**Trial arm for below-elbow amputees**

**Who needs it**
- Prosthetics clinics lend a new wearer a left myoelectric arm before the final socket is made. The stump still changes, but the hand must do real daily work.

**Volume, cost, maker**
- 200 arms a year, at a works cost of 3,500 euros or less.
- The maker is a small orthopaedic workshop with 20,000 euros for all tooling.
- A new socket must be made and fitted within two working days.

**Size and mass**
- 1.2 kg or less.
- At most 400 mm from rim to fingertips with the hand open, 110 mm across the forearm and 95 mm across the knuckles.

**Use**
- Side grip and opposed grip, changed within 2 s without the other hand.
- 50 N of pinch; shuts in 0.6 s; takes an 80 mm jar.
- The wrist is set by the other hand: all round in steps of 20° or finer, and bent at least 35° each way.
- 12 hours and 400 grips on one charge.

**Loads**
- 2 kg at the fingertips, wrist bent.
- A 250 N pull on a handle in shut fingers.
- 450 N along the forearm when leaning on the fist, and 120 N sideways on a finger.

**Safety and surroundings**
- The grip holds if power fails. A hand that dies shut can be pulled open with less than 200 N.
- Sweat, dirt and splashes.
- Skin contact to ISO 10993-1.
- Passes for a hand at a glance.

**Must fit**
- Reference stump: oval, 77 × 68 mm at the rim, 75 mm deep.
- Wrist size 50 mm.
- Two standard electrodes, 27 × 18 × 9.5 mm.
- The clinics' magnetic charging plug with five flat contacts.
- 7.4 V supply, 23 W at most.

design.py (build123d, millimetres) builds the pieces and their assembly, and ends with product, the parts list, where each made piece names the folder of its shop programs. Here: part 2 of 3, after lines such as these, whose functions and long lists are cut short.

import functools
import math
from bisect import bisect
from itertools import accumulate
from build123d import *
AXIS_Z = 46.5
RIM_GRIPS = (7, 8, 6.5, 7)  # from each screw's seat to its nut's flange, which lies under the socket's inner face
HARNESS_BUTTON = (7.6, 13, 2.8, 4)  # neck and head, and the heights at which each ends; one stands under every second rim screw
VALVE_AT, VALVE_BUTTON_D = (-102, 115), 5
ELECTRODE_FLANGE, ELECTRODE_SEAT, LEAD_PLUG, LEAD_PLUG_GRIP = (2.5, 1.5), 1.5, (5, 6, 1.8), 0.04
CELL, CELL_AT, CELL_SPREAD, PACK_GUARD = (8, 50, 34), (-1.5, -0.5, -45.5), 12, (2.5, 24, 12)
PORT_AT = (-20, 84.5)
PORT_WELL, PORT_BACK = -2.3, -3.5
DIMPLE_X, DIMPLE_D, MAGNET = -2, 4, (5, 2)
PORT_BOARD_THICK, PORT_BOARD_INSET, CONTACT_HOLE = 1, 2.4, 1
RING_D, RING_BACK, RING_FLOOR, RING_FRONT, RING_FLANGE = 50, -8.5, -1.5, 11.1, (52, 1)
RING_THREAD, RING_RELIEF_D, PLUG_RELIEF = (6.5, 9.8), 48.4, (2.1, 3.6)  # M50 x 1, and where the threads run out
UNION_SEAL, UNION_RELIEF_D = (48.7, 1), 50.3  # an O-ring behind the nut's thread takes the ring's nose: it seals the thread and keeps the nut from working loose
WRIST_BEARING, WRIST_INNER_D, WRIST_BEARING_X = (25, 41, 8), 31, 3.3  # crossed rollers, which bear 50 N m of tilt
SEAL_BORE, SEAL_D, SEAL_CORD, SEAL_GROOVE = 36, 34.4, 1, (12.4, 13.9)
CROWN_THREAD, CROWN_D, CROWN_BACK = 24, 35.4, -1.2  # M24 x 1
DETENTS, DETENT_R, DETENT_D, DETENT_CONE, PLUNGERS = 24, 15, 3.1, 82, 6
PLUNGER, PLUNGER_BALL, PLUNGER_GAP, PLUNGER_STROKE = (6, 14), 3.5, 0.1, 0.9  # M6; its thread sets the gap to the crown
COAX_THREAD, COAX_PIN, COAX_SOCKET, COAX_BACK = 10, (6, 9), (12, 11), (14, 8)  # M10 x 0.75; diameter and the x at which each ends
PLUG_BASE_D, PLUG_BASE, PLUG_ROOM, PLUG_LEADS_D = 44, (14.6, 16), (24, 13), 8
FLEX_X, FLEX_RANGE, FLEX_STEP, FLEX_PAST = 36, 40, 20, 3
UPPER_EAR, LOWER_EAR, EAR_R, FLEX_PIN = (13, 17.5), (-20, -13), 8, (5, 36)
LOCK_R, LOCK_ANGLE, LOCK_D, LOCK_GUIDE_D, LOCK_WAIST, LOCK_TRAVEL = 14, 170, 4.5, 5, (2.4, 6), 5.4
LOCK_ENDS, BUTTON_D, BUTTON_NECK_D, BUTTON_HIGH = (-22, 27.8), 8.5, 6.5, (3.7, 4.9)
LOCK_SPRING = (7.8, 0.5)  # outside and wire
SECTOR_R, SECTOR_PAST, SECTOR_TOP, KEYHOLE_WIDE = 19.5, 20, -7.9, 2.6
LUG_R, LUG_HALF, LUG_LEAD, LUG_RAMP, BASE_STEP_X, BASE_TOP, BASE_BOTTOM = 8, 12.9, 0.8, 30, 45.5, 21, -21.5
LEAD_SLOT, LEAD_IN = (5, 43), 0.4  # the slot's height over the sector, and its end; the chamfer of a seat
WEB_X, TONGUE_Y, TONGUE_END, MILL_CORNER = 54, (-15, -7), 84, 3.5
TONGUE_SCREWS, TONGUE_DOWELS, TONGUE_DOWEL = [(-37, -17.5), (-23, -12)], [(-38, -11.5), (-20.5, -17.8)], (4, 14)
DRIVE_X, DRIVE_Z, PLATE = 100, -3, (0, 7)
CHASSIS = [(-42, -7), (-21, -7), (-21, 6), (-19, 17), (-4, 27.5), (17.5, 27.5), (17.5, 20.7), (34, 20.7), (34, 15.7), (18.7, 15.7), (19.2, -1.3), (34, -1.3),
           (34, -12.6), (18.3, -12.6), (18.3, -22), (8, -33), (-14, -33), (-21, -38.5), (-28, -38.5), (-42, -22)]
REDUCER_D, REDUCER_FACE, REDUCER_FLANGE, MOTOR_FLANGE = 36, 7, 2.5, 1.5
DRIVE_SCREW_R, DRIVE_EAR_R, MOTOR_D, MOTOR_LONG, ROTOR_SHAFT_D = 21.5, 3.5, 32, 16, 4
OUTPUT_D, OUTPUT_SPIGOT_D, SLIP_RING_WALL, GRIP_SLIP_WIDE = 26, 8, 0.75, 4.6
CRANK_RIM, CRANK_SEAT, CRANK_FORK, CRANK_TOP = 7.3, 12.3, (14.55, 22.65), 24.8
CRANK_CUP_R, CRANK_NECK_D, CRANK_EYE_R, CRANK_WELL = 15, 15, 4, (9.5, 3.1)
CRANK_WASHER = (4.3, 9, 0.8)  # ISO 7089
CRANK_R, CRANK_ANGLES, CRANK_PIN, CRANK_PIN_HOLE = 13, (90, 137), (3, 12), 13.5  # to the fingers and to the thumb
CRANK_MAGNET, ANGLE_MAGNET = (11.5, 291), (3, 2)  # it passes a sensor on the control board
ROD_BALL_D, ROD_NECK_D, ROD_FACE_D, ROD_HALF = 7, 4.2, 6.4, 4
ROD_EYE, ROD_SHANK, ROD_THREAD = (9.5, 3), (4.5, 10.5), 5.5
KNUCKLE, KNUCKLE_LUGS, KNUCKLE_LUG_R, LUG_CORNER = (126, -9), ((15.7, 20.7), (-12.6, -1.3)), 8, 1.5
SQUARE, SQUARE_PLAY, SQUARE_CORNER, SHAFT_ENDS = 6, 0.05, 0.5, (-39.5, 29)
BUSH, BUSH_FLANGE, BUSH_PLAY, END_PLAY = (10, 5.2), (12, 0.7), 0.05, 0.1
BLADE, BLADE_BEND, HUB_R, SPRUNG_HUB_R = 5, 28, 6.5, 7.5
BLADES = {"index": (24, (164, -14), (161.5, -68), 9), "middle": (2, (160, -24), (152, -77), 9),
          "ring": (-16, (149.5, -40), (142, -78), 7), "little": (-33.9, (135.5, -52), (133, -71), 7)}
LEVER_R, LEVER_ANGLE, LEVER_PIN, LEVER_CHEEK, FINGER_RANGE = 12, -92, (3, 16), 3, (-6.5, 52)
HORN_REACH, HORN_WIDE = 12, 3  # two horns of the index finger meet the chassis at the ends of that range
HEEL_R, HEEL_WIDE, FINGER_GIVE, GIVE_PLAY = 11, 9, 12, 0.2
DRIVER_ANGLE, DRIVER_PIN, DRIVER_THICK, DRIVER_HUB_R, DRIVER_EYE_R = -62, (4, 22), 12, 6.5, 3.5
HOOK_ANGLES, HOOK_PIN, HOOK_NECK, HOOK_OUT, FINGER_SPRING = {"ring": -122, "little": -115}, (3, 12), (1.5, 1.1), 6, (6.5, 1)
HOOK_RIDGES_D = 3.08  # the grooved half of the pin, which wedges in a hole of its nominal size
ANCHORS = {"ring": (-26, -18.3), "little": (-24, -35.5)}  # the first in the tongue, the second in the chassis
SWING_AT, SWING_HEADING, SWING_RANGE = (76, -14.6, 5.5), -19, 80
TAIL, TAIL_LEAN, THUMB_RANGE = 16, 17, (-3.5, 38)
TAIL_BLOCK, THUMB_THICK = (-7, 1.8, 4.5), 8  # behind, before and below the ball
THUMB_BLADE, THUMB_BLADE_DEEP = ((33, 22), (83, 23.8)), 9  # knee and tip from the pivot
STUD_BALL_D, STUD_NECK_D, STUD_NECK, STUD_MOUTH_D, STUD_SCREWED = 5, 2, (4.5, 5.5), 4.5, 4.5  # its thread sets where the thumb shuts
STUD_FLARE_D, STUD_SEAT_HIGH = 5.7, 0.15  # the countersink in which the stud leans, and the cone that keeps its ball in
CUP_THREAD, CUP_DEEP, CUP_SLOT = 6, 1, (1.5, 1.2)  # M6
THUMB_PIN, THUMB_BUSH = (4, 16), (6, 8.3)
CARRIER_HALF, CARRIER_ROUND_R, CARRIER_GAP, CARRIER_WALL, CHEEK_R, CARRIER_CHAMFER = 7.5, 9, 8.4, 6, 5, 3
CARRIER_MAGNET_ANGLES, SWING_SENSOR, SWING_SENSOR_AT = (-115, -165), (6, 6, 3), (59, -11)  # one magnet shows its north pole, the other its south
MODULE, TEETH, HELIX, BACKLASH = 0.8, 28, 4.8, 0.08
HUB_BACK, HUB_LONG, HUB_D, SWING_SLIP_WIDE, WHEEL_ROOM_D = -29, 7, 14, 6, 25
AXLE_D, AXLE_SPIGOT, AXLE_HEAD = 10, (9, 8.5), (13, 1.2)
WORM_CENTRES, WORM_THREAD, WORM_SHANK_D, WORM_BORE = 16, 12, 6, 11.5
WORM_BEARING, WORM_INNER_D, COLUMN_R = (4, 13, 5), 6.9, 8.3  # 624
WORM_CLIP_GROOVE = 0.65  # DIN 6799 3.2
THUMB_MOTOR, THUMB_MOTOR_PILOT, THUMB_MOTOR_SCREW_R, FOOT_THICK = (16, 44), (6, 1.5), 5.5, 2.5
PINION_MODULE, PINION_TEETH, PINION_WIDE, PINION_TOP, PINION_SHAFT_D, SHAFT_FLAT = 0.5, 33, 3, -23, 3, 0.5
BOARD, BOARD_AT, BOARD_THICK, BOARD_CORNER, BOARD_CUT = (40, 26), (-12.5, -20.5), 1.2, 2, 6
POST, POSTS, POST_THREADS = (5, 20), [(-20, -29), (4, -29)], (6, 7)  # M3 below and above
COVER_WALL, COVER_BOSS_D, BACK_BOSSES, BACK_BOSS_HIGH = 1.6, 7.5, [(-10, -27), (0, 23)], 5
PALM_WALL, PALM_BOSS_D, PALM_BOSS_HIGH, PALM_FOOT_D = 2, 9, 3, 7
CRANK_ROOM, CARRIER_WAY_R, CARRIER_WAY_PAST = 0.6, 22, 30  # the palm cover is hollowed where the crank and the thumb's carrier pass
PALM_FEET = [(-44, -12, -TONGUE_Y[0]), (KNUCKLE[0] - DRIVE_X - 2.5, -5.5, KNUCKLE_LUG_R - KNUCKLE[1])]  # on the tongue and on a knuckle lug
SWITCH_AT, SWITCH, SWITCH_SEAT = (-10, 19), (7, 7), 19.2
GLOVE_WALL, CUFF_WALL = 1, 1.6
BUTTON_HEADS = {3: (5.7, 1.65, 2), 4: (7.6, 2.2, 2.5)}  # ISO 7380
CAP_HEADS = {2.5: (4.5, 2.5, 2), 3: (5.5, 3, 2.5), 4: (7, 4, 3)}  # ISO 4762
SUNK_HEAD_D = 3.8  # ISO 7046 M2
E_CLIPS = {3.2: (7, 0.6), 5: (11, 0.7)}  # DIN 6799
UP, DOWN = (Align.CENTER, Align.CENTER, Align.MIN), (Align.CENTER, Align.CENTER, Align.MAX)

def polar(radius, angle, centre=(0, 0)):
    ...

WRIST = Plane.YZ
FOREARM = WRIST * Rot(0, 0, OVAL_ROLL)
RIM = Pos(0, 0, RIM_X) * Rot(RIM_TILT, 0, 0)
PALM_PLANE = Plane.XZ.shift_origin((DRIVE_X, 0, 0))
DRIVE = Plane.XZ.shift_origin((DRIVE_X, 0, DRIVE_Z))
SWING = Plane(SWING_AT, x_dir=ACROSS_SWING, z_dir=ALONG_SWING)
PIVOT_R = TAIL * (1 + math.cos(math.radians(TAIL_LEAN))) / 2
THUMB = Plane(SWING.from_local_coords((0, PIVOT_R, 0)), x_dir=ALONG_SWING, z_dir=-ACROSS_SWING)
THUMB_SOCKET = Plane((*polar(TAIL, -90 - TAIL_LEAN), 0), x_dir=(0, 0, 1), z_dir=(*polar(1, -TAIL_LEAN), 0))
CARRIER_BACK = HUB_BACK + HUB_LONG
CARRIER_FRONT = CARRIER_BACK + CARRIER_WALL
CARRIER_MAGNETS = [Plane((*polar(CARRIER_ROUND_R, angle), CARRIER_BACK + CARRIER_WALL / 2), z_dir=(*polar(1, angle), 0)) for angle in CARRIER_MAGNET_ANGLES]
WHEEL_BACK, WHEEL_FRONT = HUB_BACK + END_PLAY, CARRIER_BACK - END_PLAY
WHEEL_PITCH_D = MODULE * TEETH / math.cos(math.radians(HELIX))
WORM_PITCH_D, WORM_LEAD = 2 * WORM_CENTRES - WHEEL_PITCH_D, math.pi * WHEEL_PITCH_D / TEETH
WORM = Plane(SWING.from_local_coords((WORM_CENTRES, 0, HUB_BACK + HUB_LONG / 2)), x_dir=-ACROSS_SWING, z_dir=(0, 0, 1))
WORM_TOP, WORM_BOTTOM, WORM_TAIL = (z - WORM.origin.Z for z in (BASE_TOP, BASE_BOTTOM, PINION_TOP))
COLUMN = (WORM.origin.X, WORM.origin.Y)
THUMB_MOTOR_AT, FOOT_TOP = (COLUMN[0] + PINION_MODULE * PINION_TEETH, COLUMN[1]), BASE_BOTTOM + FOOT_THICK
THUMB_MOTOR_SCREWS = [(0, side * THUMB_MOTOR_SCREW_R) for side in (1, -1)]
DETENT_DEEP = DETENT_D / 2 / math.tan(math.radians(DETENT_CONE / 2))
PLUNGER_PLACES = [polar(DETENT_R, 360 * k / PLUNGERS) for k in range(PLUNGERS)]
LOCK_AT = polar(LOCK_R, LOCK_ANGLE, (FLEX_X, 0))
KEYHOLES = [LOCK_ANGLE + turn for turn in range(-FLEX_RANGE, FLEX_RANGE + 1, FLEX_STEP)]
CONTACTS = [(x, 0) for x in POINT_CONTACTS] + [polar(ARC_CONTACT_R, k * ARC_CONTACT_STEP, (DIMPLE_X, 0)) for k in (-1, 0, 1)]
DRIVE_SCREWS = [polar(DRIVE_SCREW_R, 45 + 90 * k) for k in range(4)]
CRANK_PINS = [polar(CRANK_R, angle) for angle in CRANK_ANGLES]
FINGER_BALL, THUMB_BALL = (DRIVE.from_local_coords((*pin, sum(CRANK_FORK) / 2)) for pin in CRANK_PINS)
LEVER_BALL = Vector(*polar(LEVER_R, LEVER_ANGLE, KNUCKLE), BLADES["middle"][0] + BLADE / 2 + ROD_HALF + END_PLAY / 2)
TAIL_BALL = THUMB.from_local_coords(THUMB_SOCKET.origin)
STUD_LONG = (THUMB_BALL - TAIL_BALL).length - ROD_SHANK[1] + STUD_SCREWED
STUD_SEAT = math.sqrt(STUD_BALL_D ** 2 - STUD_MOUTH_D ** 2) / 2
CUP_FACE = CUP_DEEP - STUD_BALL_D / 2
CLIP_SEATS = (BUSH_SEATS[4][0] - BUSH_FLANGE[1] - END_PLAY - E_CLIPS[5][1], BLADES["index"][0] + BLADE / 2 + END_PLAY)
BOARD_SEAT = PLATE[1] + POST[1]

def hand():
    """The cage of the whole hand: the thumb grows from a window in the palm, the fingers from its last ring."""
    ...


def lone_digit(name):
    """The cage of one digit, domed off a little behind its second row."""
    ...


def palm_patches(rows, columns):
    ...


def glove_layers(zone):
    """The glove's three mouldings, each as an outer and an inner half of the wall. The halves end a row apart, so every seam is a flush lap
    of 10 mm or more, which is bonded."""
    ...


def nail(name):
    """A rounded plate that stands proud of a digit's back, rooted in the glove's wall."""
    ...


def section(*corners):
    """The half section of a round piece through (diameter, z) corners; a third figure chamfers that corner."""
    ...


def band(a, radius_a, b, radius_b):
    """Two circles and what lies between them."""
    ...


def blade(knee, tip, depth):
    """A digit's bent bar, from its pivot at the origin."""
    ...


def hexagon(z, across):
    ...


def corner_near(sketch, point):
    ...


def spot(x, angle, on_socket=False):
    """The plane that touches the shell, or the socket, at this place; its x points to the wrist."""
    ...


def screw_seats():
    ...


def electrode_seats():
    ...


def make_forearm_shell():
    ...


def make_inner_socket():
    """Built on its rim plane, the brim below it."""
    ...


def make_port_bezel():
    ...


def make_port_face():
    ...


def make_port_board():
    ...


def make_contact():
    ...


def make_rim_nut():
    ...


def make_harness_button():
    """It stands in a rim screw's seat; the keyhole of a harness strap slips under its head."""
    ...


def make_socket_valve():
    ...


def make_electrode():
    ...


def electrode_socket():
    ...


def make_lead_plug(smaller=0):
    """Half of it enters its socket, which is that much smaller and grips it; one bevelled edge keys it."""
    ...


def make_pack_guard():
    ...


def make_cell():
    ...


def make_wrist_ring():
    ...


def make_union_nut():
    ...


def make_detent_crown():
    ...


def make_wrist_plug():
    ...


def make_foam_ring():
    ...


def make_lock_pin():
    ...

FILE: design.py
def make_lock_button():
    neck, top = BUTTON_HIGH
    with BuildPart() as button:
        revolve(section((LOCK_D - 0.05, 0, 0.2), (BUTTON_NECK_D, 0, 0.2), (BUTTON_NECK_D, neck), (BUTTON_D, neck), (BUTTON_D, top, 0.6), (LOCK_D - 0.05, top)))
    return button.part


def make_spring(outside, wire, length):
    with BuildPart() as spring:
        revolve(section((outside - 2 * wire, 0), (outside, 0), (outside, length), (outside - 2 * wire, length)))
    return spring.part


def make_lock_spring():
    return make_spring(*LOCK_SPRING, LOCK_TRAVEL + BUTTON_HIGH[0])


def make_plunger():
    d, long = PLUNGER
    with BuildPart() as plunger:
        revolve(section((0, -long), (d, -long, 0.4), (d, 0, 0.4), (PLUNGER_BALL - 0.2, 0), (PLUNGER_BALL + 0.06, -0.45), (PLUNGER_BALL + 0.06, -PLUNGER_BALL - 0.1), (0, -PLUNGER_BALL - 0.1)))
        with Locations((0, 0, -long)):
            Box(2 * d, 0.8, 1.5, align=UP, mode=Mode.SUBTRACT)
    return plunger.part


def make_plunger_ball():
    with BuildPart() as ball:
        Sphere(PLUNGER_BALL / 2)
    return ball.part


def coaxial_sockets():
    """On the plug's back: one for the supply between two for the electrodes."""
    return [Pos(0, 3 * k, RING_BACK - COAX_BACK[1]) * Rot(180, 0, 0) for k in (0, 1, -1)]


def make_coaxial_plug():
    d, back = COAX_BACK[0], RING_BACK - COAX_BACK[1]
    with BuildPart() as plug:
        revolve(section((0, back), (d, back, 0.5), (d, RING_BACK), (COAX_THREAD, RING_BACK), (COAX_THREAD, RING_FLOOR, 0.4), (COAX_PIN[0], RING_FLOOR), (*COAX_PIN, 0.8), (0, COAX_PIN[1])))
        Box(d - 2, 2 * d, 4 * d, mode=Mode.INTERSECT)
        add([place * make_lead_plug(LEAD_PLUG_GRIP) for place in coaxial_sockets()], mode=Mode.SUBTRACT)
    return plug.part


def make_coaxial_socket():
    bore = COAX_PIN[0] + 0.06
    with BuildPart() as socket:
        revolve(section((bore, CROWN_BACK, 0.5), (COAX_SOCKET[0], CROWN_BACK), (*COAX_SOCKET, 0.5), (0, COAX_SOCKET[1]), (0, COAX_PIN[1] + 0.3), (bore, COAX_PIN[1] + 0.3)))
    return socket.part


# ---- Palm.

def base_outlines():
    """The base's outline above the locking sector, and through it."""
    pivot, thrust = (FLEX_X, 0), tuple(SWING.from_local_coords((0, 0, HUB_BACK)))[:2]
    with BuildSketch() as upper:
        add(band(pivot, LUG_R, COLUMN, COLUMN_R))
        add(band(pivot, LUG_R, thrust, CARRIER_ROUND_R))
        with Locations(Location(thrust, SWING_HEADING)):
            Rectangle(40, 60, align=(Align.MIN, Align.CENTER), mode=Mode.SUBTRACT)
        with Locations(COLUMN):
            Circle(COLUMN_R)
        fillet(corner_near(upper, polar(WORM_CENTRES - COLUMN_R, SWING_HEADING + 90, thrust)), MILL_CORNER)
    first, last = KEYHOLES[0] - SECTOR_PAST, KEYHOLES[-1] + SECTOR_PAST
    near, far, tip = (polar(COLUMN_R + 0.2, angle, THUMB_MOTOR_AT) for angle in (-90, 90, 0))
    with BuildSketch() as lower:
        with BuildLine():
            arc = CenterArc(pivot, SECTOR_R, first, last - first)
            Polyline(arc @ 1, (FLEX_X, TONGUE_Y[0]), (TONGUE_END, TONGUE_Y[0]), (TONGUE_END, TONGUE_Y[1]), (WEB_X, TONGUE_Y[1]), (WEB_X, near[1]), near)
            ThreePointArc(near, tip, far)
            Line(far, arc @ 0)
        make_face()
        fillet([corner_near(lower, point) for point in ((WEB_X, TONGUE_Y[1]), (WEB_X, near[1]), arc @ 0, arc @ 1)], MILL_CORNER)
    return upper.sketch, lower.sketch


def keyhole_track():
    return Edge.make_circle(LOCK_R, Plane((FLEX_X, 0, 0)), KEYHOLES[0], KEYHOLES[-1])


def seat_cutter(d, deep):
    """A bore down from z = 0 with its lead-in."""
    with BuildPart() as cutter:
        revolve(section((0, 0), (d + 2 * LEAD_IN, 0), (d, -LEAD_IN), (d, -deep), (0, -deep)))
    return cutter.part


def make_hand_base():
    upper, lower = base_outlines()
    (slot_high, slot_end), flip = LEAD_SLOT, Rot(180, 0, 0)
    with BuildPart() as base:
        extrude(Pos(0, 0, SECTOR_TOP) * upper, BASE_TOP - SECTOR_TOP)
        extrude(Pos(0, 0, SECTOR_TOP) * lower, SECTOR_TOP - BASE_BOTTOM, dir=(0, 0, -1))
        # Room for the fork's ears, and a ramp on each nose that leads them on
        with Locations((BASE_STEP_X, 0, 0)), Locations(*((0, 0, side * (LUG_HALF + 10)) for side in (-1, 1))):
            Box(40, 60, 20, align=(Align.MAX, Align.CENTER, Align.CENTER), mode=Mode.SUBTRACT)
        for nose, side in ((LUG_R, 1), (SECTOR_R, -1)):
            with Locations(Pos(FLEX_X - nose, 0, side * (LUG_HALF - LUG_LEAD)) * Rot(90 - 90 * side, 0, 0) * Rot(0, -LUG_RAMP, 0)):
                Box(10, 40, 3, align=UP, mode=Mode.SUBTRACT)
        with BuildSketch(Plane.XY.offset(SECTOR_TOP)):
            SlotArc(keyhole_track(), KEYHOLE_WIDE)
            with Locations(*(polar(LOCK_R, angle, (FLEX_X, 0)) for angle in KEYHOLES)):
                Circle(LOCK_D / 2 + 0.05)
        extrude(amount=-LUG_HALF, mode=Mode.SUBTRACT)
        with Locations((FLEX_X, 0)):
            Hole(FLEX_PIN[0] / 2 - 0.015)
        # The way of the wrist lead
        with Locations((slot_end, 0, SECTOR_TOP)):
            Box(30, 40, slot_high, align=(Align.MAX, Align.CENTER, Align.MIN), mode=Mode.SUBTRACT)
        # The motor's foot
        with Locations((COLUMN[0] + COLUMN_R + 0.1, COLUMN[1], FOOT_TOP)):
            Box(30, 2 * COLUMN_R + 4, 20, align=(Align.MIN, Align.CENTER, Align.MIN), mode=Mode.SUBTRACT)
        with Locations(Pos(*THUMB_MOTOR_AT, BASE_BOTTOM) * flip):
            Hole(THUMB_MOTOR_PILOT[0] / 2 + 0.015, FOOT_THICK)
            with Locations(*THUMB_MOTOR_SCREWS):
                CounterSinkHole(1.1, SUNK_HEAD_D / 2 + 0.1, FOOT_THICK, 90)
        # Worm bore with a bearing's seat at each end; room for the wheel; seat of its axle
        with Locations(COLUMN):
            Hole(WORM_BORE / 2)
        with Locations(Pos(*COLUMN, BASE_TOP), Pos(*COLUMN, BASE_BOTTOM) * flip):
            add(seat_cutter(*WORM_BEARING[1:]), mode=Mode.SUBTRACT)
        with Locations(SWING.offset(HUB_BACK)):
            Cylinder(WHEEL_ROOM_D / 2, 20, align=UP, mode=Mode.SUBTRACT)
            Hole(AXLE_SPIGOT[0] / 2, AXLE_SPIGOT[1] + 0.7)
        with Locations(PALM_PLANE.offset(-TONGUE_Y[0])):
            for places, d in ((TONGUE_SCREWS, 4.5), (TONGUE_DOWELS, TONGUE_DOWEL[0] + 0.02), ([ANCHORS["ring"]], HOOK_PIN[0])):
                with Locations(*places):
                    Hole(d / 2, TONGUE_Y[1] - TONGUE_Y[0])
    return base.part


def chassis_outline():
    with BuildSketch() as outline:
        Polygon(*CHASSIS[::-1], align=None)
        fillet(outline.vertices().filter_by(lambda corner: corner.X < REDUCER_D / 2 - 1), MILL_CORNER)
        fillet(outline.vertices().filter_by(lambda corner: REDUCER_D / 2 - 1 < corner.X < KNUCKLE[0] - DRIVE_X), LUG_CORNER)
    return outline.sketch


def chassis_threads():
    """The tapped holes through the chassis, by thread."""
    return {4: TONGUE_SCREWS, 3: [(x, y + DRIVE_Z) for x, y in DRIVE_SCREWS] + POSTS, 2.5: BACK_BOSSES}


def make_chassis():
    knuckle = (KNUCKLE[0] - DRIVE_X, -KNUCKLE[1])
    with BuildPart() as chassis:
        extrude(Pos(0, 0, PLATE[0]) * chassis_outline(), PLATE[1] - PLATE[0], dir=(0, 0, 1))
        for low, high in KNUCKLE_LUGS:
            with BuildSketch(Plane.XZ.offset(-low)):
                with Locations(knuckle):
                    Circle(KNUCKLE_LUG_R)
                    Rectangle(2 * KNUCKLE_LUG_R, knuckle[1] - PLATE[1], align=(Align.CENTER, Align.MAX))
            extrude(amount=low - high)
        with Locations(Plane.XZ), Locations(knuckle):
            Hole(BUSH[0] / 2)
        with Locations((0, DRIVE_Z)):
            Hole(REDUCER_D / 2 + 0.015)
        for d, places in (*chassis_threads().items(), (TONGUE_DOWEL[0] - 0.02, TONGUE_DOWELS), (HOOK_PIN[0], [ANCHORS["little"]])):
            with Locations(*places):
                Hole(d / 2)
    return chassis.part


def drive_flange(z, diameter):
    with BuildSketch(Plane.XY.offset(z)) as flange:
        Circle(diameter / 2)
        for place in DRIVE_SCREWS:
            add(band((0, 0), 2 * DRIVE_EAR_R, place, DRIVE_EAR_R))
        with Locations(*DRIVE_SCREWS):
            Circle(1.6, mode=Mode.SUBTRACT)
    return flange.sketch


def make_reducer_housing():
    back = PLATE[0] - REDUCER_FLANGE
    with BuildPart() as housing:
        extrude(drive_flange(back, REDUCER_D), REDUCER_FLANGE)
        revolve(section((0, PLATE[0]), (REDUCER_D, PLATE[0]), (REDUCER_D, REDUCER_FACE, 0.6), (0, REDUCER_FACE)))
        revolve(section((0, back), (8.1, back), (8.1, back + 1), (12.1, back + 1), (12.1, 2), (OUTPUT_D + 4.1, 2), (OUTPUT_D + 4.1, REDUCER_FACE - 1.5),
                        (OUTPUT_D + 0.1, REDUCER_FACE - 1.5), (OUTPUT_D + 0.1, REDUCER_FACE), (0, REDUCER_FACE)), mode=Mode.SUBTRACT)
    return housing.part


def flat_shaft(d, play=0):
    with BuildSketch() as shaft:
        Circle(d / 2 + play)
        split(bisect_by=Plane.YZ.offset(d / 2 - SHAFT_FLAT + play), keep=Keep.BOTTOM)
    return shaft.sketch


def make_reducer_input():
    back = PLATE[0] - REDUCER_FLANGE
    with BuildPart() as sun:
        revolve(section((0, back + 0.2), (8, back + 0.2), (8, back + 1.05), (12, back + 1.05), (12, 1.95), (0, 1.95)))
        extrude(flat_shaft(ROTOR_SHAFT_D, 0.01), 10, both=True, mode=Mode.SUBTRACT)
    return sun.part


def make_reducer_output():
    end = CRANK_TOP - CRANK_WELL[1] + END_PLAY
    with BuildPart() as output:
        revolve(section((0, 2.05), (OUTPUT_D + 4, 2.05), (OUTPUT_D + 4, REDUCER_FACE - 1.55), (OUTPUT_D, REDUCER_FACE - 1.55), (OUTPUT_D, CRANK_SEAT, 0.2),
                        (OUTPUT_SPIGOT_D - 0.03, CRANK_SEAT), (OUTPUT_SPIGOT_D - 0.03, end, LEAD_IN), (0, end)))
        with Locations((0, 0, end)):
            Hole(2, 9)
    return output.part


def make_tolerance_ring(bore, wide):
    return make_ring(bore - 0.03, bore + 2 * SLIP_RING_WALL + 0.03, wide)


def make_stator():
    face = PLATE[0] - REDUCER_FLANGE
    back = face - MOTOR_LONG + 1.5
    with BuildPart() as stator:
        extrude(drive_flange(face, MOTOR_D), -MOTOR_FLANGE)
        revolve(section((0, face), (MOTOR_D - 7, face), (MOTOR_D - 7, back + 0.5), (8, back + 0.5), (8, back + 0.05), (0, back + 0.05)))
        # The tab that carries the Hall sensors and the lead's plug
        with Locations((0, -MOTOR_D / 2, face)):
            Box(10, 10, MOTOR_FLANGE, align=DOWN)
        Hole(ROTOR_SHAFT_D / 2 + 0.02)
    return stator.part


def make_rotor():
    face = PLATE[0] - REDUCER_FLANGE
    back = face - MOTOR_LONG
    with BuildPart() as rotor:
        revolve(section((0, back), (MOTOR_D, back, 1.5), (MOTOR_D, face - MOTOR_FLANGE - 1), (MOTOR_D - 6, face - MOTOR_FLANGE - 1), (MOTOR_D - 6, back + 1.5),
                        (ROTOR_SHAFT_D, back + 1.5), (ROTOR_SHAFT_D, face + 0.1), (0, face + 0.1)))
        extrude(Pos(0, 0, face) * flat_shaft(ROTOR_SHAFT_D), 4.4, dir=(0, 0, 1))
        with Locations((0, 0, back)), PolarLocations(8.5, 6):
            Hole(2, 1.5)
    return rotor.part


def crank_outline():
    with BuildSketch() as outline:
        for pin in CRANK_PINS:
            add(band((0, 0), CRANK_CUP_R, pin, CRANK_EYE_R))
        add(band(CRANK_PINS[0], CRANK_EYE_R, CRANK_PINS[1], CRANK_EYE_R))
    return outline.sketch


def crank_blank():
    outside, cup, (near, far), (well, deep) = 2 * (CRANK_R + CRANK_EYE_R) + 0.5, OUTPUT_D + 2 * SLIP_RING_WALL, CRANK_FORK, CRANK_WELL
    return section((cup, CRANK_RIM, 0.3), (outside, CRANK_RIM), (outside, near), (CRANK_NECK_D, near), (CRANK_NECK_D, far), (outside, far), (outside, CRANK_TOP),
                   (well, CRANK_TOP), (well, CRANK_TOP - deep), (OUTPUT_SPIGOT_D, CRANK_TOP - deep), (OUTPUT_SPIGOT_D, CRANK_SEAT), (cup, CRANK_SEAT))


def make_crank():
    """A cup and two cheeks: both pins are held at both ends, and the outer cheek shields the links."""
    with BuildPart() as crank:
        revolve(crank_blank())
        extrude(crank_outline(), CRANK_TOP, both=True, mode=Mode.INTERSECT)
        with Locations((0, 0, CRANK_TOP)):
            with Locations(*CRANK_PINS):
                Hole(CRANK_PIN[0] / 2 - 0.01, CRANK_PIN_HOLE)
            with Locations(polar(*CRANK_MAGNET)):
                Hole(ANGLE_MAGNET[0] / 2 + 0.05, CRANK_TOP - CRANK_FORK[1])
    return crank.part


def make_rod_end():
    (eye, wide), (shank, end) = ROD_EYE, ROD_SHANK
    with BuildPart() as rod:
        Sphere(eye / 2)
        Box(2 * eye, 2 * eye, wide, mode=Mode.INTERSECT)
        with Locations(Plane.YZ.offset(eye / 2 - 1)):
            Cone(wide / 2 - 0.1, shank / 2, 2, align=UP)
        with Locations(Plane.YZ.offset(end)):
            Cylinder(shank / 2, end - eye / 2 - 1, align=DOWN)
            Hole(1.5, ROD_THREAD)
        Sphere(ROD_BALL_D / 2 + 0.02, mode=Mode.SUBTRACT)
    return rod.part


def make_rod_ball():
    neck = math.sqrt(ROD_BALL_D ** 2 - ROD_NECK_D ** 2) / 2 - 0.05
    with BuildPart() as ball:
        Sphere(ROD_BALL_D / 2)
        revolve(section((0, -ROD_HALF), (ROD_FACE_D, -ROD_HALF), (ROD_NECK_D, -neck), (ROD_NECK_D, neck), (ROD_FACE_D, ROD_HALF), (0, ROD_HALF)))
        Hole(1.52)
    return ball.part


# ---- Fingers, each built round the knuckle axis on its mid plane.

def stop_horns():
    """The first lies on the chassis' palm side when the fingers are shut, the second on its back when they are wide open."""
    face, back = -KNUCKLE[1] - PLATE[1], -KNUCKLE[1] - PLATE[0]
    with BuildSketch() as horns:
        Polygon((0, face), (-HORN_REACH, face), (-HORN_REACH, face - HORN_WIDE), (0, 1 - HUB_R), align=None, rotation=-FINGER_RANGE[0])
        Polygon((-2, 0), (HUB_R - 1, 0), (-HORN_WIDE, back + HORN_WIDE), (-HORN_REACH, back + HORN_WIDE), (-HORN_REACH, back), (-HUB_R - 1, back), align=None, rotation=-FINGER_RANGE[1])
    return horns.sketch


def finger_outline(name):
    _, knee, tip, depth = BLADES[name]
    heel_end, hub = {"middle": LEVER_ANGLE, **HOOK_ANGLES}.get(name), SPRUNG_HUB_R if name in HOOK_ANGLES else HUB_R
    knee, tip = (Vector(point) - Vector(KNUCKLE) for point in (knee, tip))
    with BuildSketch() as outline:
        add(blade(knee, tip, depth))
        add(band((0, 0), hub, tuple(knee.normalized() * 12)[:2], depth / 2))
        if heel_end:
            for angle in (heel_end, DRIVER_ANGLE):
                add(band((0, 0), hub, polar(HEEL_R, angle), HEEL_WIDE / 2))
            with BuildLine() as heel:
                CenterArc((0, 0), HEEL_R, heel_end, DRIVER_ANGLE - heel_end)
            SlotArc(heel.wire(), HEEL_WIDE)
        else:
            add(stop_horns())
        if name in HOOK_ANGLES:
            short = math.degrees(GIVE_PLAY / HEEL_R)
            with BuildLine() as give:
                CenterArc((0, 0), HEEL_R, DRIVER_ANGLE - FINGER_GIVE + short, FINGER_GIVE - 2 * short)
            SlotArc(give.wire(), DRIVER_PIN[0] + 2 * GIVE_PLAY, mode=Mode.SUBTRACT)
    return outline.sketch


def finger_holes(name):
    """Place and diameter of each round hole along the knuckle axis."""
    if name in HOOK_ANGLES:
        return [((0, 0), BUSH[0]), (polar(HEEL_R, HOOK_ANGLES[name]), HOOK_PIN[0])]
    return [(polar(LEVER_R, LEVER_ANGLE), LEVER_PIN[0] - 0.02)] if name == "middle" else []


def square_hole():
    with BuildPart() as hole:
        Box(SQUARE + SQUARE_PLAY, SQUARE + SQUARE_PLAY, 3 * DRIVER_THICK)
    return hole.part


def finger_frame(name):
    with BuildPart() as frame:
        extrude(finger_outline(name), BLADE / 2, both=True)
        for place, diameter in finger_holes(name):
            with Locations(place):
                Hole(diameter / 2)
        if name not in HOOK_ANGLES:
            add(square_hole(), mode=Mode.SUBTRACT)
    return frame.part


def finger_place(name):
    return Pos(*KNUCKLE, BLADES[name][0])


def pad_body(name):
    """What fills the glove's digit, placed like that digit's frame."""
    cage, place = lone_digit(name), THUMB.location if name == "thumb" else finger_place(name)
    return Solid(Shell(cage.faces(cage.quads, GLOVE_WALL))).transform_shape(Plane(place).forward_transform)


def pad(name, frame):
    with BuildPart() as soft:
        add(pad_body(name))
        add(frame, mode=Mode.SUBTRACT)
    return soft.part


def make_index_frame():
    return finger_frame("index")


def make_middle_frame():
    return finger_frame("middle")


def make_ring_frame():
    return finger_frame("ring")


def make_little_frame():
    return finger_frame("little")


def make_index_pad():
    return pad("index", make_index_frame())


def make_middle_pad():
    return pad("middle", make_middle_frame())


def make_ring_pad():
    return pad("ring", make_ring_frame())


def make_little_pad():
    return pad("little", make_little_frame())


def shaft_blank():
    (low, high), wide, corners = SHAFT_ENDS, E_CLIPS[5][1] + 0.05, 1.5 * SQUARE
    grooves = [corner for z in CLIP_SEATS for corner in ((corners, z), (5, z), (5, z + wide), (corners, z + wide))]
    return section((0, low), (SQUARE - 0.6, low), (corners, low + 1.2), *grooves, (corners, high - 1.2), (SQUARE - 0.6, high), (0, high))


def make_knuckle_shaft():
    with BuildPart() as shaft:
        with BuildSketch(Plane.XY.offset(SHAFT_ENDS[0])):
            RectangleRounded(SQUARE, SQUARE, SQUARE_CORNER)
        extrude(amount=SHAFT_ENDS[1] - SHAFT_ENDS[0])
        revolve(shaft_blank(), mode=Mode.INTERSECT)
    return shaft.part


def bush_blank():
    (d, long), (flange, thick) = BUSH, BUSH_FLANGE
    return section((SQUARE, -long), (d - BUSH_PLAY, -long, 0.3), (d - BUSH_PLAY, 0), (flange, 0), (flange, thick), (SQUARE, thick))


def make_knuckle_bush():
    with BuildPart() as bush:
        revolve(bush_blank())
        add(square_hole(), mode=Mode.SUBTRACT)
    return bush.part


def lever_outline():
    return band((0, 0), HUB_R, polar(LEVER_R, LEVER_ANGLE), DRIVER_EYE_R)


def make_lever_cheek():
    """With the middle finger's heel it makes the fork for the link's pin."""
    with BuildPart() as cheek:
        extrude(lever_outline(), LEVER_CHEEK)
        add(square_hole(), mode=Mode.SUBTRACT)
        with Locations(polar(LEVER_R, LEVER_ANGLE)):
            Hole(LEVER_PIN[0] / 2 - 0.01)
    return cheek.part


def driver_outline():
    return band((0, 0), DRIVER_HUB_R, polar(HEEL_R, DRIVER_ANGLE), DRIVER_EYE_R)


def make_driver_arm():
    with BuildPart() as arm:
        extrude(driver_outline(), DRIVER_THICK / 2, both=True)
        add(square_hole(), mode=Mode.SUBTRACT)
        with Locations(polar(HEEL_R, DRIVER_ANGLE)):
            Hole(DRIVER_PIN[0] / 2 - 0.015)
    return arm.part


def make_hook_pin():
    (d, long), (neck, wide) = HOOK_PIN, HOOK_NECK
    with BuildPart() as pin:
        revolve(section((0, 0), (HOOK_RIDGES_D, 0, 0.3), (HOOK_RIDGES_D, long / 2), (d, long / 2), (d, long - 2 * wide), (neck, long - 2 * wide), (neck, long - wide),
                        (d, long - wide), (d, long, 0.3), (0, long)))
    return pin.part

def spring_pins(name):
    """The places of a spring's two pins: on the palm, and on the finger's heel."""
    face, sunk = -TONGUE_Y[0] if name == "ring" else PLATE[1], Pos(0, 0, HOOK_OUT - HOOK_PIN[1])
    return PALM_PLANE.location * Pos(*ANCHORS[name], face) * sunk, finger_place(name) * Pos(*polar(HEEL_R, HOOK_ANGLES[name]), -BLADE / 2) * Rot(180, 0, 0) * sunk


def spring_ends(name):
    """Where a finger's spring meets its pins."""
    anchor, hook = ((place * Pos(0, 0, HOOK_PIN[1] - 1.5 * HOOK_NECK[1])).position for place in spring_pins(name))
    along = (hook - anchor).normalized() * (HOOK_PIN[0] / 2 + 0.5)
    return anchor + along, hook - along


def finger_spring_length():
    anchor, hook = spring_ends("ring")
    return round((hook - anchor).length, 1)


def make_finger_spring():
    return make_spring(*FINGER_SPRING, finger_spring_length())


# ---- Thumb.

def gear_outline(module, teeth, pitch_d):
    """Involute teeth of 20 degrees, a gap on +x."""
    pitch, pressure = pitch_d / 2, math.radians(20)
    root, tip, base = pitch - 1.25 * module, pitch + module, pitch * math.cos(pressure)

    def half_tooth(radius):
        slant = math.acos(min(base / radius, 1))
        return math.degrees(math.pi / 2 / teeth - BACKLASH / 2 / pitch + math.tan(pressure) - pressure - math.tan(slant) + slant)

    with BuildSketch() as gear:
        with BuildLine():
            for middle in (360 * (k + 0.5) / teeth for k in range(teeth)):
                rise, fall = ([polar(radius, middle + side * half_tooth(radius)) for radius in (root, pitch, tip)] for side in (-1, 1))
                ThreePointArc(*rise)
                Line(rise[2], fall[2])
                ThreePointArc(*fall)
                Line(fall[0], polar(root, middle + 360 / teeth - half_tooth(root)))
        make_face()
    return gear.sketch


def make_worm_wheel():
    twist = math.degrees((WHEEL_FRONT - WHEEL_BACK) * math.tan(math.radians(HELIX)) / WHEEL_PITCH_D)
    with BuildPart() as wheel:
        loft([Pos(0, 0, z) * Rot(0, 0, turn) * gear_outline(MODULE, TEETH, WHEEL_PITCH_D) for z, turn in ((WHEEL_BACK, -twist), (WHEEL_FRONT, twist))], ruled=True)
        with Locations((0, 0, WHEEL_FRONT)):
            add(seat_cutter(HUB_D + 2 * SLIP_RING_WALL, HUB_LONG), mode=Mode.SUBTRACT)
    return wheel.part


def make_pinion():
    with BuildPart() as pinion:
        extrude(gear_outline(PINION_MODULE, PINION_TEETH, PINION_MODULE * PINION_TEETH), PINION_WIDE, dir=(0, 0, 1))
        extrude(flat_shaft(PINION_SHAFT_D, 0.015), PINION_WIDE, both=True, mode=Mode.SUBTRACT)
    return pinion.part


def worm_clips():
    """Where each E-clip begins, outside its bearing."""
    return WORM_TOP + 0.05, WORM_BOTTOM - E_CLIPS[3.2][1] - 0.05


def worm_clip_grooves():
    """Both flanks of each clip's groove; the clip bears on the outer one."""
    return (WORM_TOP, WORM_TOP + WORM_CLIP_GROOVE), (WORM_BOTTOM - WORM_CLIP_GROOVE, WORM_BOTTOM)


def worm_blank():
    (journal, _, wide), outside, thread = WORM_BEARING, WORM_PITCH_D + 2 * MODULE, WORM_THREAD / 2
    top, bottom = ([(journal, high), (3.2, high), (3.2, low), (journal, low)] for low, high in worm_clip_grooves())
    upper, lower, end = WORM_TOP - wide - END_PLAY, WORM_BOTTOM + wide + END_PLAY, WORM_TAIL - PINION_WIDE
    return section((0, WORM_TOP + 2), (journal, WORM_TOP + 2, 0.3), *top, (journal, upper), (WORM_SHANK_D, upper), (WORM_SHANK_D, thread), (outside, thread, 0.8),
                   (outside, -thread, 0.8), (WORM_SHANK_D, -thread), (WORM_SHANK_D, lower), (journal, lower), *bottom, (journal, WORM_TAIL),
                   (PINION_SHAFT_D, WORM_TAIL), (PINION_SHAFT_D, end, 0.3), (0, end))


def worm_groove():
    """The groove's depth under the outside, and its width at the root."""
    return 2.25 * MODULE, WORM_LEAD / 2 - 2.5 * MODULE * math.tan(math.radians(20))


def make_worm():
    (deep, narrow), outside = worm_groove(), WORM_PITCH_D / 2 + MODULE
    wide = narrow + 2 * (deep + 0.2) * math.tan(math.radians(20))
    with BuildPart() as turn:
        with BuildSketch(Plane.XZ):
            Polygon((outside - deep, -narrow / 2), (outside + 0.2, -wide / 2), (outside + 0.2, wide / 2), (outside - deep, narrow / 2), align=None)
        with BuildLine():
            Helix(WORM_LEAD, WORM_LEAD, WORM_PITCH_D / 2)
        sweep(is_frenet=True)
    with BuildPart() as worm:
        revolve(worm_blank())
        for k in range(-4, 3):
            add(Pos(0, 0, (k + 0.5) * WORM_LEAD) * turn.part, mode=Mode.SUBTRACT)
        with Locations(Pos(0, 0, WORM_TAIL) * Rot(0, 0, 90 - SWING_HEADING) * Pos(PINION_SHAFT_D / 2 - SHAFT_FLAT, 0)):
            Box(PINION_SHAFT_D, PINION_SHAFT_D, PINION_WIDE, align=(Align.MIN, Align.CENTER, Align.MAX), mode=Mode.SUBTRACT)
    return worm.part


def make_thumb_motor():
    """Built on its mounting face, the shaft below it."""
    (d, long), (pilot, out), bore = THUMB_MOTOR, THUMB_MOTOR_PILOT, PINION_SHAFT_D + 0.04
    with BuildPart() as motor:
        revolve(section((0, long), (d, long, 1), (d, 0, 0.3), (pilot, 0), (pilot, -out, 0.3), (bore, -out), (bore, 2), (5.1, 2), (5.1, 4), (0, 4)))
        with Locations(*THUMB_MOTOR_SCREWS):
            Cylinder(1, 3.5, align=UP, mode=Mode.SUBTRACT)
    return motor.part


def make_thumb_motor_shaft():
    with BuildPart() as shaft:
        revolve(section((0, 3.95), (5, 3.95), (5, 2.05), (PINION_SHAFT_D, 2.05), (PINION_SHAFT_D, PINION_TOP - FOOT_TOP), (0, PINION_TOP - FOOT_TOP)))
        extrude(Pos(0, 0, PINION_TOP - FOOT_TOP) * flat_shaft(PINION_SHAFT_D), PINION_WIDE, dir=(0, 0, -1))
    return shaft.part


def make_wheel_axle():
    (spigot, long), (head, thick), seat = AXLE_SPIGOT, AXLE_HEAD, CARRIER_FRONT + END_PLAY
    with BuildPart() as axle:
        revolve(section((0, HUB_BACK - long), (spigot + 0.04, HUB_BACK - long, LEAD_IN), (spigot + 0.04, HUB_BACK), (AXLE_D - 0.04, HUB_BACK), (AXLE_D - 0.04, seat),
                        (head, seat), (head, seat + thick, 0.3), (0, seat + thick)))
    return axle.part


def carrier_outline():
    with BuildSketch() as outline:
        Circle(CARRIER_ROUND_R)
        Rectangle(2 * CARRIER_HALF, PIVOT_R + CHEEK_R, align=(Align.CENTER, Align.MIN))
        fillet(outline.vertices().group_by(Axis.Y)[-1], 2)
        fillet(outline.vertices().filter_by(lambda corner: 0 < corner.Y < CARRIER_ROUND_R), 6)
    return outline.sketch


def make_thumb_carrier():
    with BuildPart() as carrier:
        with Locations((0, 0, CARRIER_BACK)):
            Box(4 * CARRIER_HALF, 4 * PIVOT_R, CARRIER_WALL, align=UP)
        with BuildSketch(Plane.YZ), Locations((PIVOT_R, 0)):
            Circle(CHEEK_R)
            Rectangle(2 * CHEEK_R, -CARRIER_FRONT, align=(Align.CENTER, Align.MAX))
            Circle(THUMB_PIN[0] / 2 - 0.015, mode=Mode.SUBTRACT)
        extrude(amount=CARRIER_HALF, both=True)
        with Locations((0, PIVOT_R, CHEEK_R)):
            Box(CARRIER_GAP, 4 * CHEEK_R, CHEEK_R - CARRIER_FRONT, align=DOWN, mode=Mode.SUBTRACT)
        with Locations(Pos(0, PIVOT_R + CHEEK_R, CARRIER_BACK) * Rot(45, 0, 0)):
            Box(4 * CARRIER_HALF, *[CARRIER_CHAMFER * math.sqrt(2)] * 2, mode=Mode.SUBTRACT)
        extrude(carrier_outline(), 2 * CARRIER_BACK, both=True, mode=Mode.INTERSECT)
        with Locations((0, 0, HUB_BACK)):
            Cylinder(HUB_D / 2, HUB_LONG, align=UP)
        Hole(AXLE_D / 2)
        with Locations(*CARRIER_MAGNETS):
            Hole(ANGLE_MAGNET[0] / 2 + 0.05, ANGLE_MAGNET[1])
    return carrier.part


def make_swing_sensor():
    with BuildPart() as sensor:
        Box(*SWING_SENSOR, align=UP)
    return sensor.part


def thumb_outline():
    behind, before, below = TAIL_BLOCK
    with BuildSketch() as outline:
        Polygon((behind, -TAIL - below), (before, -TAIL - below), (before, 0), (1 - HUB_R, 0), (behind, below - TAIL), align=None, rotation=-TAIL_LEAN)
        fillet(outline.vertices().sort_by(Axis.Y)[:2], 1)
        Circle(HUB_R)
        add(blade(*THUMB_BLADE, THUMB_BLADE_DEEP))
    return outline.sketch


def make_thumb_frame():
    ball, mouth = STUD_BALL_D, STUD_MOUTH_D
    with BuildPart() as frame:
        extrude(thumb_outline(), THUMB_THICK / 2, both=True)
        Hole(THUMB_BUSH[0] / 2)
        # The ball's socket, shut from behind by a bronze cup
        with Locations(THUMB_SOCKET):
            with Locations((0, 0, -1)):
                Cylinder(CUP_THREAD / 2, -TAIL_BLOCK[0], align=DOWN, mode=Mode.SUBTRACT)
            with Locations((0, 0, STUD_SEAT - STUD_SEAT_HIGH)):
                Cylinder(ball / 2, 4, align=DOWN, mode=Mode.SUBTRACT)
                Cone(ball / 2, mouth / 2, STUD_SEAT_HIGH, align=UP, mode=Mode.SUBTRACT)
            with Locations((0, 0, TAIL_BLOCK[1])):
                CounterSinkHole(mouth / 2, STUD_FLARE_D / 2, 3, 90)
    return frame.part


def cup_blank():
    return section((0, CUP_FACE), (CUP_THREAD, CUP_FACE, 0.5), (CUP_THREAD, TAIL_BLOCK[0], 0.5), (0, TAIL_BLOCK[0]))


def make_socket_screw():
    with BuildPart() as screw:
        revolve(cup_blank())
        Sphere(STUD_BALL_D / 2, mode=Mode.SUBTRACT)
        with Locations((0, 0, TAIL_BLOCK[0])):
            Box(2 * CUP_THREAD, *CUP_SLOT, align=UP, mode=Mode.SUBTRACT)
    return screw.part


def make_thumb_pad():
    return pad("thumb", make_thumb_frame())


def make_thumb_bush():
    (d, long), bore = THUMB_BUSH, THUMB_PIN[0] + 0.03
    with BuildPart() as bush:
        revolve(section((bore, -long / 2), (d + 0.03, -long / 2, 0.2), (d + 0.03, long / 2, 0.2), (bore, long / 2)))
    return bush.part


def stud_shank():
    return section((0, 0), (STUD_NECK_D, 0), (STUD_NECK_D, STUD_NECK[0]), (3, STUD_NECK[1]), (3, STUD_LONG, 0.35), (0, STUD_LONG))


def make_ball_stud():
    with BuildPart() as stud:
        Sphere((STUD_BALL_D - 0.05) / 2)
        revolve(stud_shank())
    return stud.part


# ---- Board, covers and glove.

def make_control_board():
    with BuildPart() as board:
        with BuildSketch() as outline:
            Rectangle(*BOARD)
            # Two corners are cut off, where the palm cover comes close
            with Locations(*((side * BOARD[0] / 2, side * BOARD[1] / 2) for side in (-1, 1))):
                Rectangle(*[BOARD_CUT * math.sqrt(2)] * 2, rotation=45, mode=Mode.SUBTRACT)
            fillet(outline.vertices(), BOARD_CORNER)
            with Locations(*(Vector(post) - Vector(BOARD_AT) for post in POSTS)):
                Circle(1.6, mode=Mode.SUBTRACT)
        extrude(amount=BOARD_THICK)
    return board.part


def make_board_post():
    (flats, long), (foot, tapped) = POST, POST_THREADS
    with BuildPart() as post:
        extrude(hexagon(0, flats), long)
        revolve(section((0, -foot), (3, -foot, 0.35), (3, 0), (0, 0)))
        with Locations((0, 0, long)):
            Hole(1.5, tapped)
    return post.part


def make_switch():
    d, long = SWITCH
    with BuildPart() as switch:
        revolve(section((0, -long), (d, -long, 0.4), (d, 0), (d + 2, 0), (d + 2, 1, 0.3), (d - 1.5, 1), (d - 1.5, 1.6, 0.4), (0, 1.6)))
    return switch.part


def back_seats():
    return [Plane(PALM_PLANE.from_local_coords((*place, PLATE[0] - BACK_BOSS_HIGH)), x_dir=(1, 0, 0), z_dir=(0, 1, 0)) for place in BACK_BOSSES]


def palm_seats():
    return [Plane(PALM_PLANE.from_local_coords((*place, BOARD_SEAT + BOARD_THICK + PALM_BOSS_HIGH)), x_dir=(1, 0, 0), z_dir=(0, -1, 0)) for place in POSTS]


def switch_seat():
    return Plane(PALM_PLANE.from_local_coords((*SWITCH_AT, -SWITCH_SEAT)), x_dir=(1, 0, 0), z_dir=(0, 1, 0))


def cover(patches, wall, bosses, beyond=()):
    """A shell just under the glove. Each boss: its seat, diameter and height under the seat; unless it is only a foot, its hole and counterbore.
    A boss at the edge ends under the patches beyond it."""
    halfway = hand().layer([*patches, *beyond], 0, GLOVE_WALL + wall / 2)
    with BuildPart() as shell:
        add(hand().layer(patches, GLOVE_WALL, GLOVE_WALL + wall))
        for seat, diameter, high, *bores in bosses:
            with BuildPart(mode=Mode.PRIVATE) as boss:
                with Locations(seat.offset(-high)):
                    Cylinder(diameter / 2, 30, align=UP)
                add(halfway, mode=Mode.SUBTRACT)
            add(boss.solids().sort_by_distance(seat.offset(-high).origin)[0])
            if bores:
                with Locations(seat):
                    Hole(bores[0] / 2, high + 1)
                    Cylinder(bores[1] / 2, 30, align=UP, mode=Mode.SUBTRACT)
    return shell.part


def make_back_cover():
    bosses = [(seat, COVER_BOSS_D, BACK_BOSS_HIGH, 2.8, 5) for seat in back_seats()]
    return cover(palm_patches(range(5, 10), range(11, 20)), COVER_WALL, bosses + [(switch_seat(), SWITCH[0] + 5, 3, SWITCH[0] + 0.1, SWITCH[0] + 2.4)])


def make_palm_cover():
    """It spans the crank and the links and stands on four points; only the thumb's way is open."""
    patches = palm_patches([5], range(11)) + palm_patches(range(6, 10), range(6, 11)) + palm_patches((10, 11), range(5, 9)) + palm_patches((8, 9), [5]) + palm_patches([9], [4])
    feet = [(PALM_PLANE.offset(z).shift_origin(PALM_PLANE.from_local_coords((x, y, z))), PALM_FOOT_D, 0) for x, y, z in PALM_FEET]
    crank_way, crank_top, carrier_way = 2 * (CRANK_R + CRANK_EYE_R + CRANK_ROOM), CRANK_TOP + CRANK_ROOM, 2 * CARRIER_WAY_R
    with BuildPart() as shell:
        add(cover(patches, PALM_WALL, [(seat, PALM_BOSS_D, PALM_BOSS_HIGH, 3.3, 6) for seat in palm_seats()] + feet, palm_patches([12], range(5, 9))))
        revolve(DRIVE * section((0, CRANK_RIM), (crank_way, CRANK_RIM), (crank_way, crank_top, CRANK_ROOM / 2), (0, crank_top)), DRIVE.location.z_axis, mode=Mode.SUBTRACT)
        revolve(SWING.location * Rot(0, 0, 90 - CARRIER_WAY_PAST) * section((0, HUB_BACK), (carrier_way, HUB_BACK), (carrier_way, CHEEK_R), (0, CHEEK_R)), SWING.location.z_axis,
                SWING_RANGE + 2 * CARRIER_WAY_PAST, mode=Mode.SUBTRACT)
    return shell.part


def glove(zone, nails=()):
    with BuildPart() as skin:
        add(hand().stack(glove_layers(zone)))
        for name in nails:
            add(nail(name))
    return skin.part


def make_glove_cuff():
    return glove("cuff")


def make_glove_hand():
    return glove("hand", BLADES)


def make_glove_thumb():
    return glove("thumb", ["thumb"])


# ---- Standard parts.

def make_button_screw(d, long):
    head, high, key = BUTTON_HEADS[d]
    with BuildPart() as screw:
        with BuildSketch(Plane.XZ):
            with BuildLine():
                Polyline((0.4 * d, high), (0, high), (0, -long), (0.38 * d, -long), (d / 2, 0.12 * d - long), (d / 2, 0), (head / 2, 0), (head / 2, 0.15 * high))
                RadiusArc((head / 2, 0.15 * high), (0.4 * d, high), -d)
            make_face()
        revolve()
        extrude(hexagon(high, key), -0.6 * high, mode=Mode.SUBTRACT)
    return screw.part


def make_cap_screw(d, long):
    head, high, key = CAP_HEADS[d]
    with BuildPart() as screw:
        revolve(section((0, -long), (d, -long, 0.12 * d), (d, 0), (head, 0), (head, high, 0.1 * d), (0, high)))
        extrude(hexagon(high, key), -0.55 * high, mode=Mode.SUBTRACT)
    return screw.part


def make_sunk_screw(d, long):
    with BuildPart() as screw:
        revolve(section((0, -long), (d, -long, 0.12 * d), (d, (d - SUNK_HEAD_D) / 2), (SUNK_HEAD_D, 0), (0, 0)))
        with PolarLocations(0, 2, angular_range=180):
            Box(d, d / 4, d / 2, align=DOWN, mode=Mode.SUBTRACT)
    return screw.part


def make_threaded_rod(d, long):
    with BuildPart() as rod:
        revolve(section((0, -long), (d, -long, 0.12 * d), (d, 0), (0, 0)))
    return rod.part


def make_dowel(d, long):
    with BuildPart() as dowel:
        revolve(section((0, 0), (d, 0, d / 10), (d, long, d / 10), (0, long)))
    return dowel.part


def make_ring(bore, outside, wide):
    """A washer, or one ring of a ball bearing."""
    with BuildPart() as ring:
        Cylinder(outside / 2, wide, align=UP)
        Hole(bore / 2)
    return ring.part


def make_e_clip(groove):
    outside, thick = E_CLIPS[groove]
    with BuildPart() as clip:
        with BuildSketch():
            Circle(outside / 2)
            Circle(groove / 2, mode=Mode.SUBTRACT)
            Rectangle(outside, 0.85 * groove, align=(Align.MIN, Align.CENTER), mode=Mode.SUBTRACT)
        extrude(amount=thick)
    return clip.part


def make_magnet(d, high):
    with BuildPart() as magnet:
        revolve(section((0, 0), (d, 0, 0.15), (d, high, 0.15), (0, high)))
    return magnet.part


def make_o_ring(bore, cord):
    with BuildPart() as ring:
        Torus((bore + cord) / 2, cord / 2)
    return ring.part


def toward(start, end, side=None):
    """A place at start whose z points to end; with a side, its x does, and its z leans to that side."""
    way = (Vector(end) - Vector(start)).normalized()
    return Location(Plane(start, z_dir=way) if side is None else Plane(start, x_dir=way, z_dir=Vector(side) - way * way.dot(Vector(side))))


if __name__ == "__main__":
    arm = Pos(0, 0, AXIS_Z)
    fore, wrist, palm, drive, swing, thumb, worm = (arm * Location(plane) for plane in (FOREARM, WRIST, PALM_PLANE, DRIVE, SWING, THUMB, WORM))
    port, valve, flip = fore * spot(*PORT_AT).location, fore * spot(*VALVE_AT).location, Rot(180, 0, 0)
    lock, knuckle, thumb_motor = arm * Pos(LOCK_AT), arm * Pos(KNUCKLE), arm * Pos(*THUMB_MOTOR_AT, FOOT_TOP)
    seats, electrodes = ([fore * seat.location for seat in places] for places in (screw_seats(), electrode_seats()))
    guard = fore * Pos(CELL_AT) * Pos(CELL_SPREAD - (CELL[0] + PACK_GUARD[0]) / 2, 0, CELL[2] / 4)
    plugs = [wrist * place for place in coaxial_sockets()] + [place * electrode_socket() for place in electrodes]
    detents = [wrist * Pos(place) for place in PLUNGER_PLACES]
    ball_x = CROWN_BACK + DETENT_DEEP - PLUNGER_BALL / 2 / math.sin(math.radians(DETENT_CONE / 2))
    worm_bearings = [worm * Pos(0, 0, z) for z in (WORM_TOP - WORM_BEARING[2], WORM_BOTTOM)]
    rod_balls = [arm * Pos(FINGER_BALL) * Rot(90, 0, 0), arm * Pos(LEVER_BALL), arm * Pos(THUMB_BALL) * Rot(90, 0, 0)]
    rod_ends = [arm * toward(FINGER_BALL, LEVER_BALL, (0, -1, 0)), arm * toward(LEVER_BALL, FINGER_BALL, (0, 0, 1)), arm * toward(THUMB_BALL, TAIL_BALL, (0, -1, 0))]
    spigot_end = CRANK_TOP - CRANK_WELL[1] + END_PLAY
    rim_screw, rim_nut, electrode, lead_plug, cell = make_button_screw(4, 6), make_rim_nut(), make_electrode(), make_lead_plug(), make_cell()
    harness_button, harness_screw = make_harness_button(), make_button_screw(4, 10)
    contact, plunger, plunger_ball, small_clip, knuckle_clip = make_contact(), make_plunger(), make_plunger_ball(), make_e_clip(3.2), make_e_clip(5)
    tongue_screw, tongue_dowel, drive_screw, cover_screw = make_cap_screw(4, 14), make_dowel(*TONGUE_DOWEL), make_cap_screw(3, 10), make_cap_screw(2.5, 10)
    rod_end, rod_ball, crank_pin, bush, hook_pin, finger_spring = make_rod_end(), make_rod_ball(), make_dowel(*CRANK_PIN), make_knuckle_bush(), make_hook_pin(), make_finger_spring()
    post, board_screw, pinion, motor_screw, angle_magnet = make_board_post(), make_button_screw(3, 10), make_pinion(), make_sunk_screw(2, 5), make_magnet(*ANGLE_MAGNET)
    worm_inner, worm_outer = make_ring(WORM_BEARING[0], WORM_INNER_D, WORM_BEARING[2]), make_ring(WORM_INNER_D + 0.3, *WORM_BEARING[1:])

    assembly = Compound(children=[
        fore * make_forearm_shell(),  # Forearm shell-1
        fore * RIM * make_inner_socket(),  # Inner socket-1
        *[seat * rim_screw for seat in seats[::2]],  # Rim screw
        *[seat * harness_button for seat in seats[1::2]],  # Harness button
        *[seat * Pos(0, 0, HARNESS_BUTTON[3]) * harness_screw for seat in seats[1::2]],  # Harness screw
        *[seat * Pos(0, 0, -grip) * rim_nut for seat, grip in zip(seats, RIM_GRIPS)],  # Rim nut
        valve * make_socket_valve(),  # Socket valve-1
        *[place * electrode for place in electrodes],  # Electrode
        *[place * lead_plug for place in plugs],  # Lead plug
        *[fore * Pos(CELL_AT) * Pos(side * CELL_SPREAD, 0, 0) * cell for side in (1, -1)],  # Cell
        guard * make_pack_guard(),  # Pack guard-1
        port * make_port_bezel(),  # Port bezel-1
        port * make_port_face(),  # Port face-1
        port * Pos(0, 0, PORT_BACK - PORT_BOARD_THICK) * make_port_board(),  # Port board-1
        *[port * Pos(place) * contact for place in CONTACTS],  # Port contact
        port * Pos(DIMPLE_X, 0, PORT_WELL) * make_magnet(*MAGNET),  # Port magnet-1
        wrist * make_wrist_ring(),  # Wrist ring-1
        wrist * make_union_nut(),  # Union nut-1
        wrist * Pos(0, 0, (RING_THREAD[1] + RING_FRONT) / 2) * make_o_ring(*UNION_SEAL),  # Nut seal-1
        wrist * make_coaxial_plug(),  # Coaxial plug-1
        *[place * Pos(0, 0, CROWN_BACK - PLUNGER_GAP) * plunger for place in detents],  # Plunger
        *[place * Pos(0, 0, ball_x) * plunger_ball for place in detents],  # Plunger ball
        wrist * Pos(0, 0, WRIST_BEARING_X) * make_ring(WRIST_INNER_D + 0.1, *WRIST_BEARING[1:]),  # Wrist bearing outer-1
        wrist * Pos(0, 0, WRIST_BEARING_X) * make_ring(WRIST_BEARING[0], WRIST_INNER_D, WRIST_BEARING[2]),  # Wrist bearing inner-1
        wrist * make_wrist_plug(),  # Wrist plug-1
        wrist * make_detent_crown(),  # Detent crown-1
        wrist * make_coaxial_socket(),  # Coaxial socket-1
        wrist * Pos(0, 0, sum(SEAL_GROOVE) / 2) * make_o_ring(SEAL_D, SEAL_CORD),  # Wrist seal-1
        wrist * Pos(0, 0, PLUG_BASE[0]) * make_foam_ring(),  # Foam ring-1
        lock * make_lock_pin(),  # Lock pin-1
        lock * Pos(0, 0, UPPER_EAR[1] + LOCK_TRAVEL) * make_lock_button(),  # Lock button-1
        lock * Pos(0, 0, UPPER_EAR[1]) * make_lock_spring(),  # Lock spring-1
        lock * Pos(0, 0, LOWER_EAR[0] - E_CLIPS[3.2][1]) * small_clip,  # Lock clip-1
        arm * Pos(FLEX_X, 0, UPPER_EAR[1] - FLEX_PIN[1]) * make_dowel(*FLEX_PIN),  # Flexion pin-1
        arm * make_hand_base(),  # Hand base-1
        palm * make_chassis(),  # Chassis-1
        *[palm * Pos(*place, -TONGUE_Y[0]) * tongue_screw for place in TONGUE_SCREWS],  # Tongue screw
        *[palm * Pos(*place, -TONGUE_Y[0] - TONGUE_DOWEL[1]) * tongue_dowel for place in TONGUE_DOWELS],  # Tongue dowel
        drive * make_reducer_housing(),  # Reducer housing-1
        drive * make_reducer_input(),  # Reducer input-1
        drive * make_reducer_output(),  # Reducer output-1
        drive * make_stator(),  # Grip stator-1
        drive * make_rotor(),  # Grip rotor-1
        *[drive * Pos(*place, PLATE[0] - REDUCER_FLANGE - MOTOR_FLANGE) * flip * drive_screw for place in DRIVE_SCREWS],  # Drive screw
        drive * Pos(0, 0, CRANK_SEAT - GRIP_SLIP_WIDE) * make_tolerance_ring(OUTPUT_D, GRIP_SLIP_WIDE),  # Grip clutch ring-1
        drive * make_crank(),  # Crank-1
        drive * Pos(0, 0, spigot_end) * make_ring(*CRANK_WASHER),  # Crank washer-1
        drive * Pos(0, 0, spigot_end + CRANK_WASHER[2]) * make_button_screw(4, 8),  # Crank screw-1
        *[drive * Pos(*place, CRANK_TOP - 0.2 - CRANK_PIN[1]) * crank_pin for place in CRANK_PINS],  # Crank pin
        drive * Pos(*polar(*CRANK_MAGNET), CRANK_TOP - ANGLE_MAGNET[1]) * angle_magnet,  # Angle magnet-1
        swing * CARRIER_MAGNETS[0].location * flip * angle_magnet,  # Angle magnet-2
        swing * CARRIER_MAGNETS[1].location * flip * angle_magnet,  # Angle magnet-3
        *[place * rod_end for place in rod_ends],  # Rod end
        *[place * rod_ball for place in rod_balls],  # Rod ball
        arm * toward((FINGER_BALL + LEVER_BALL) / 2, LEVER_BALL) * Pos(0, 0, 7) * make_threaded_rod(3, 14),  # Link stud-1
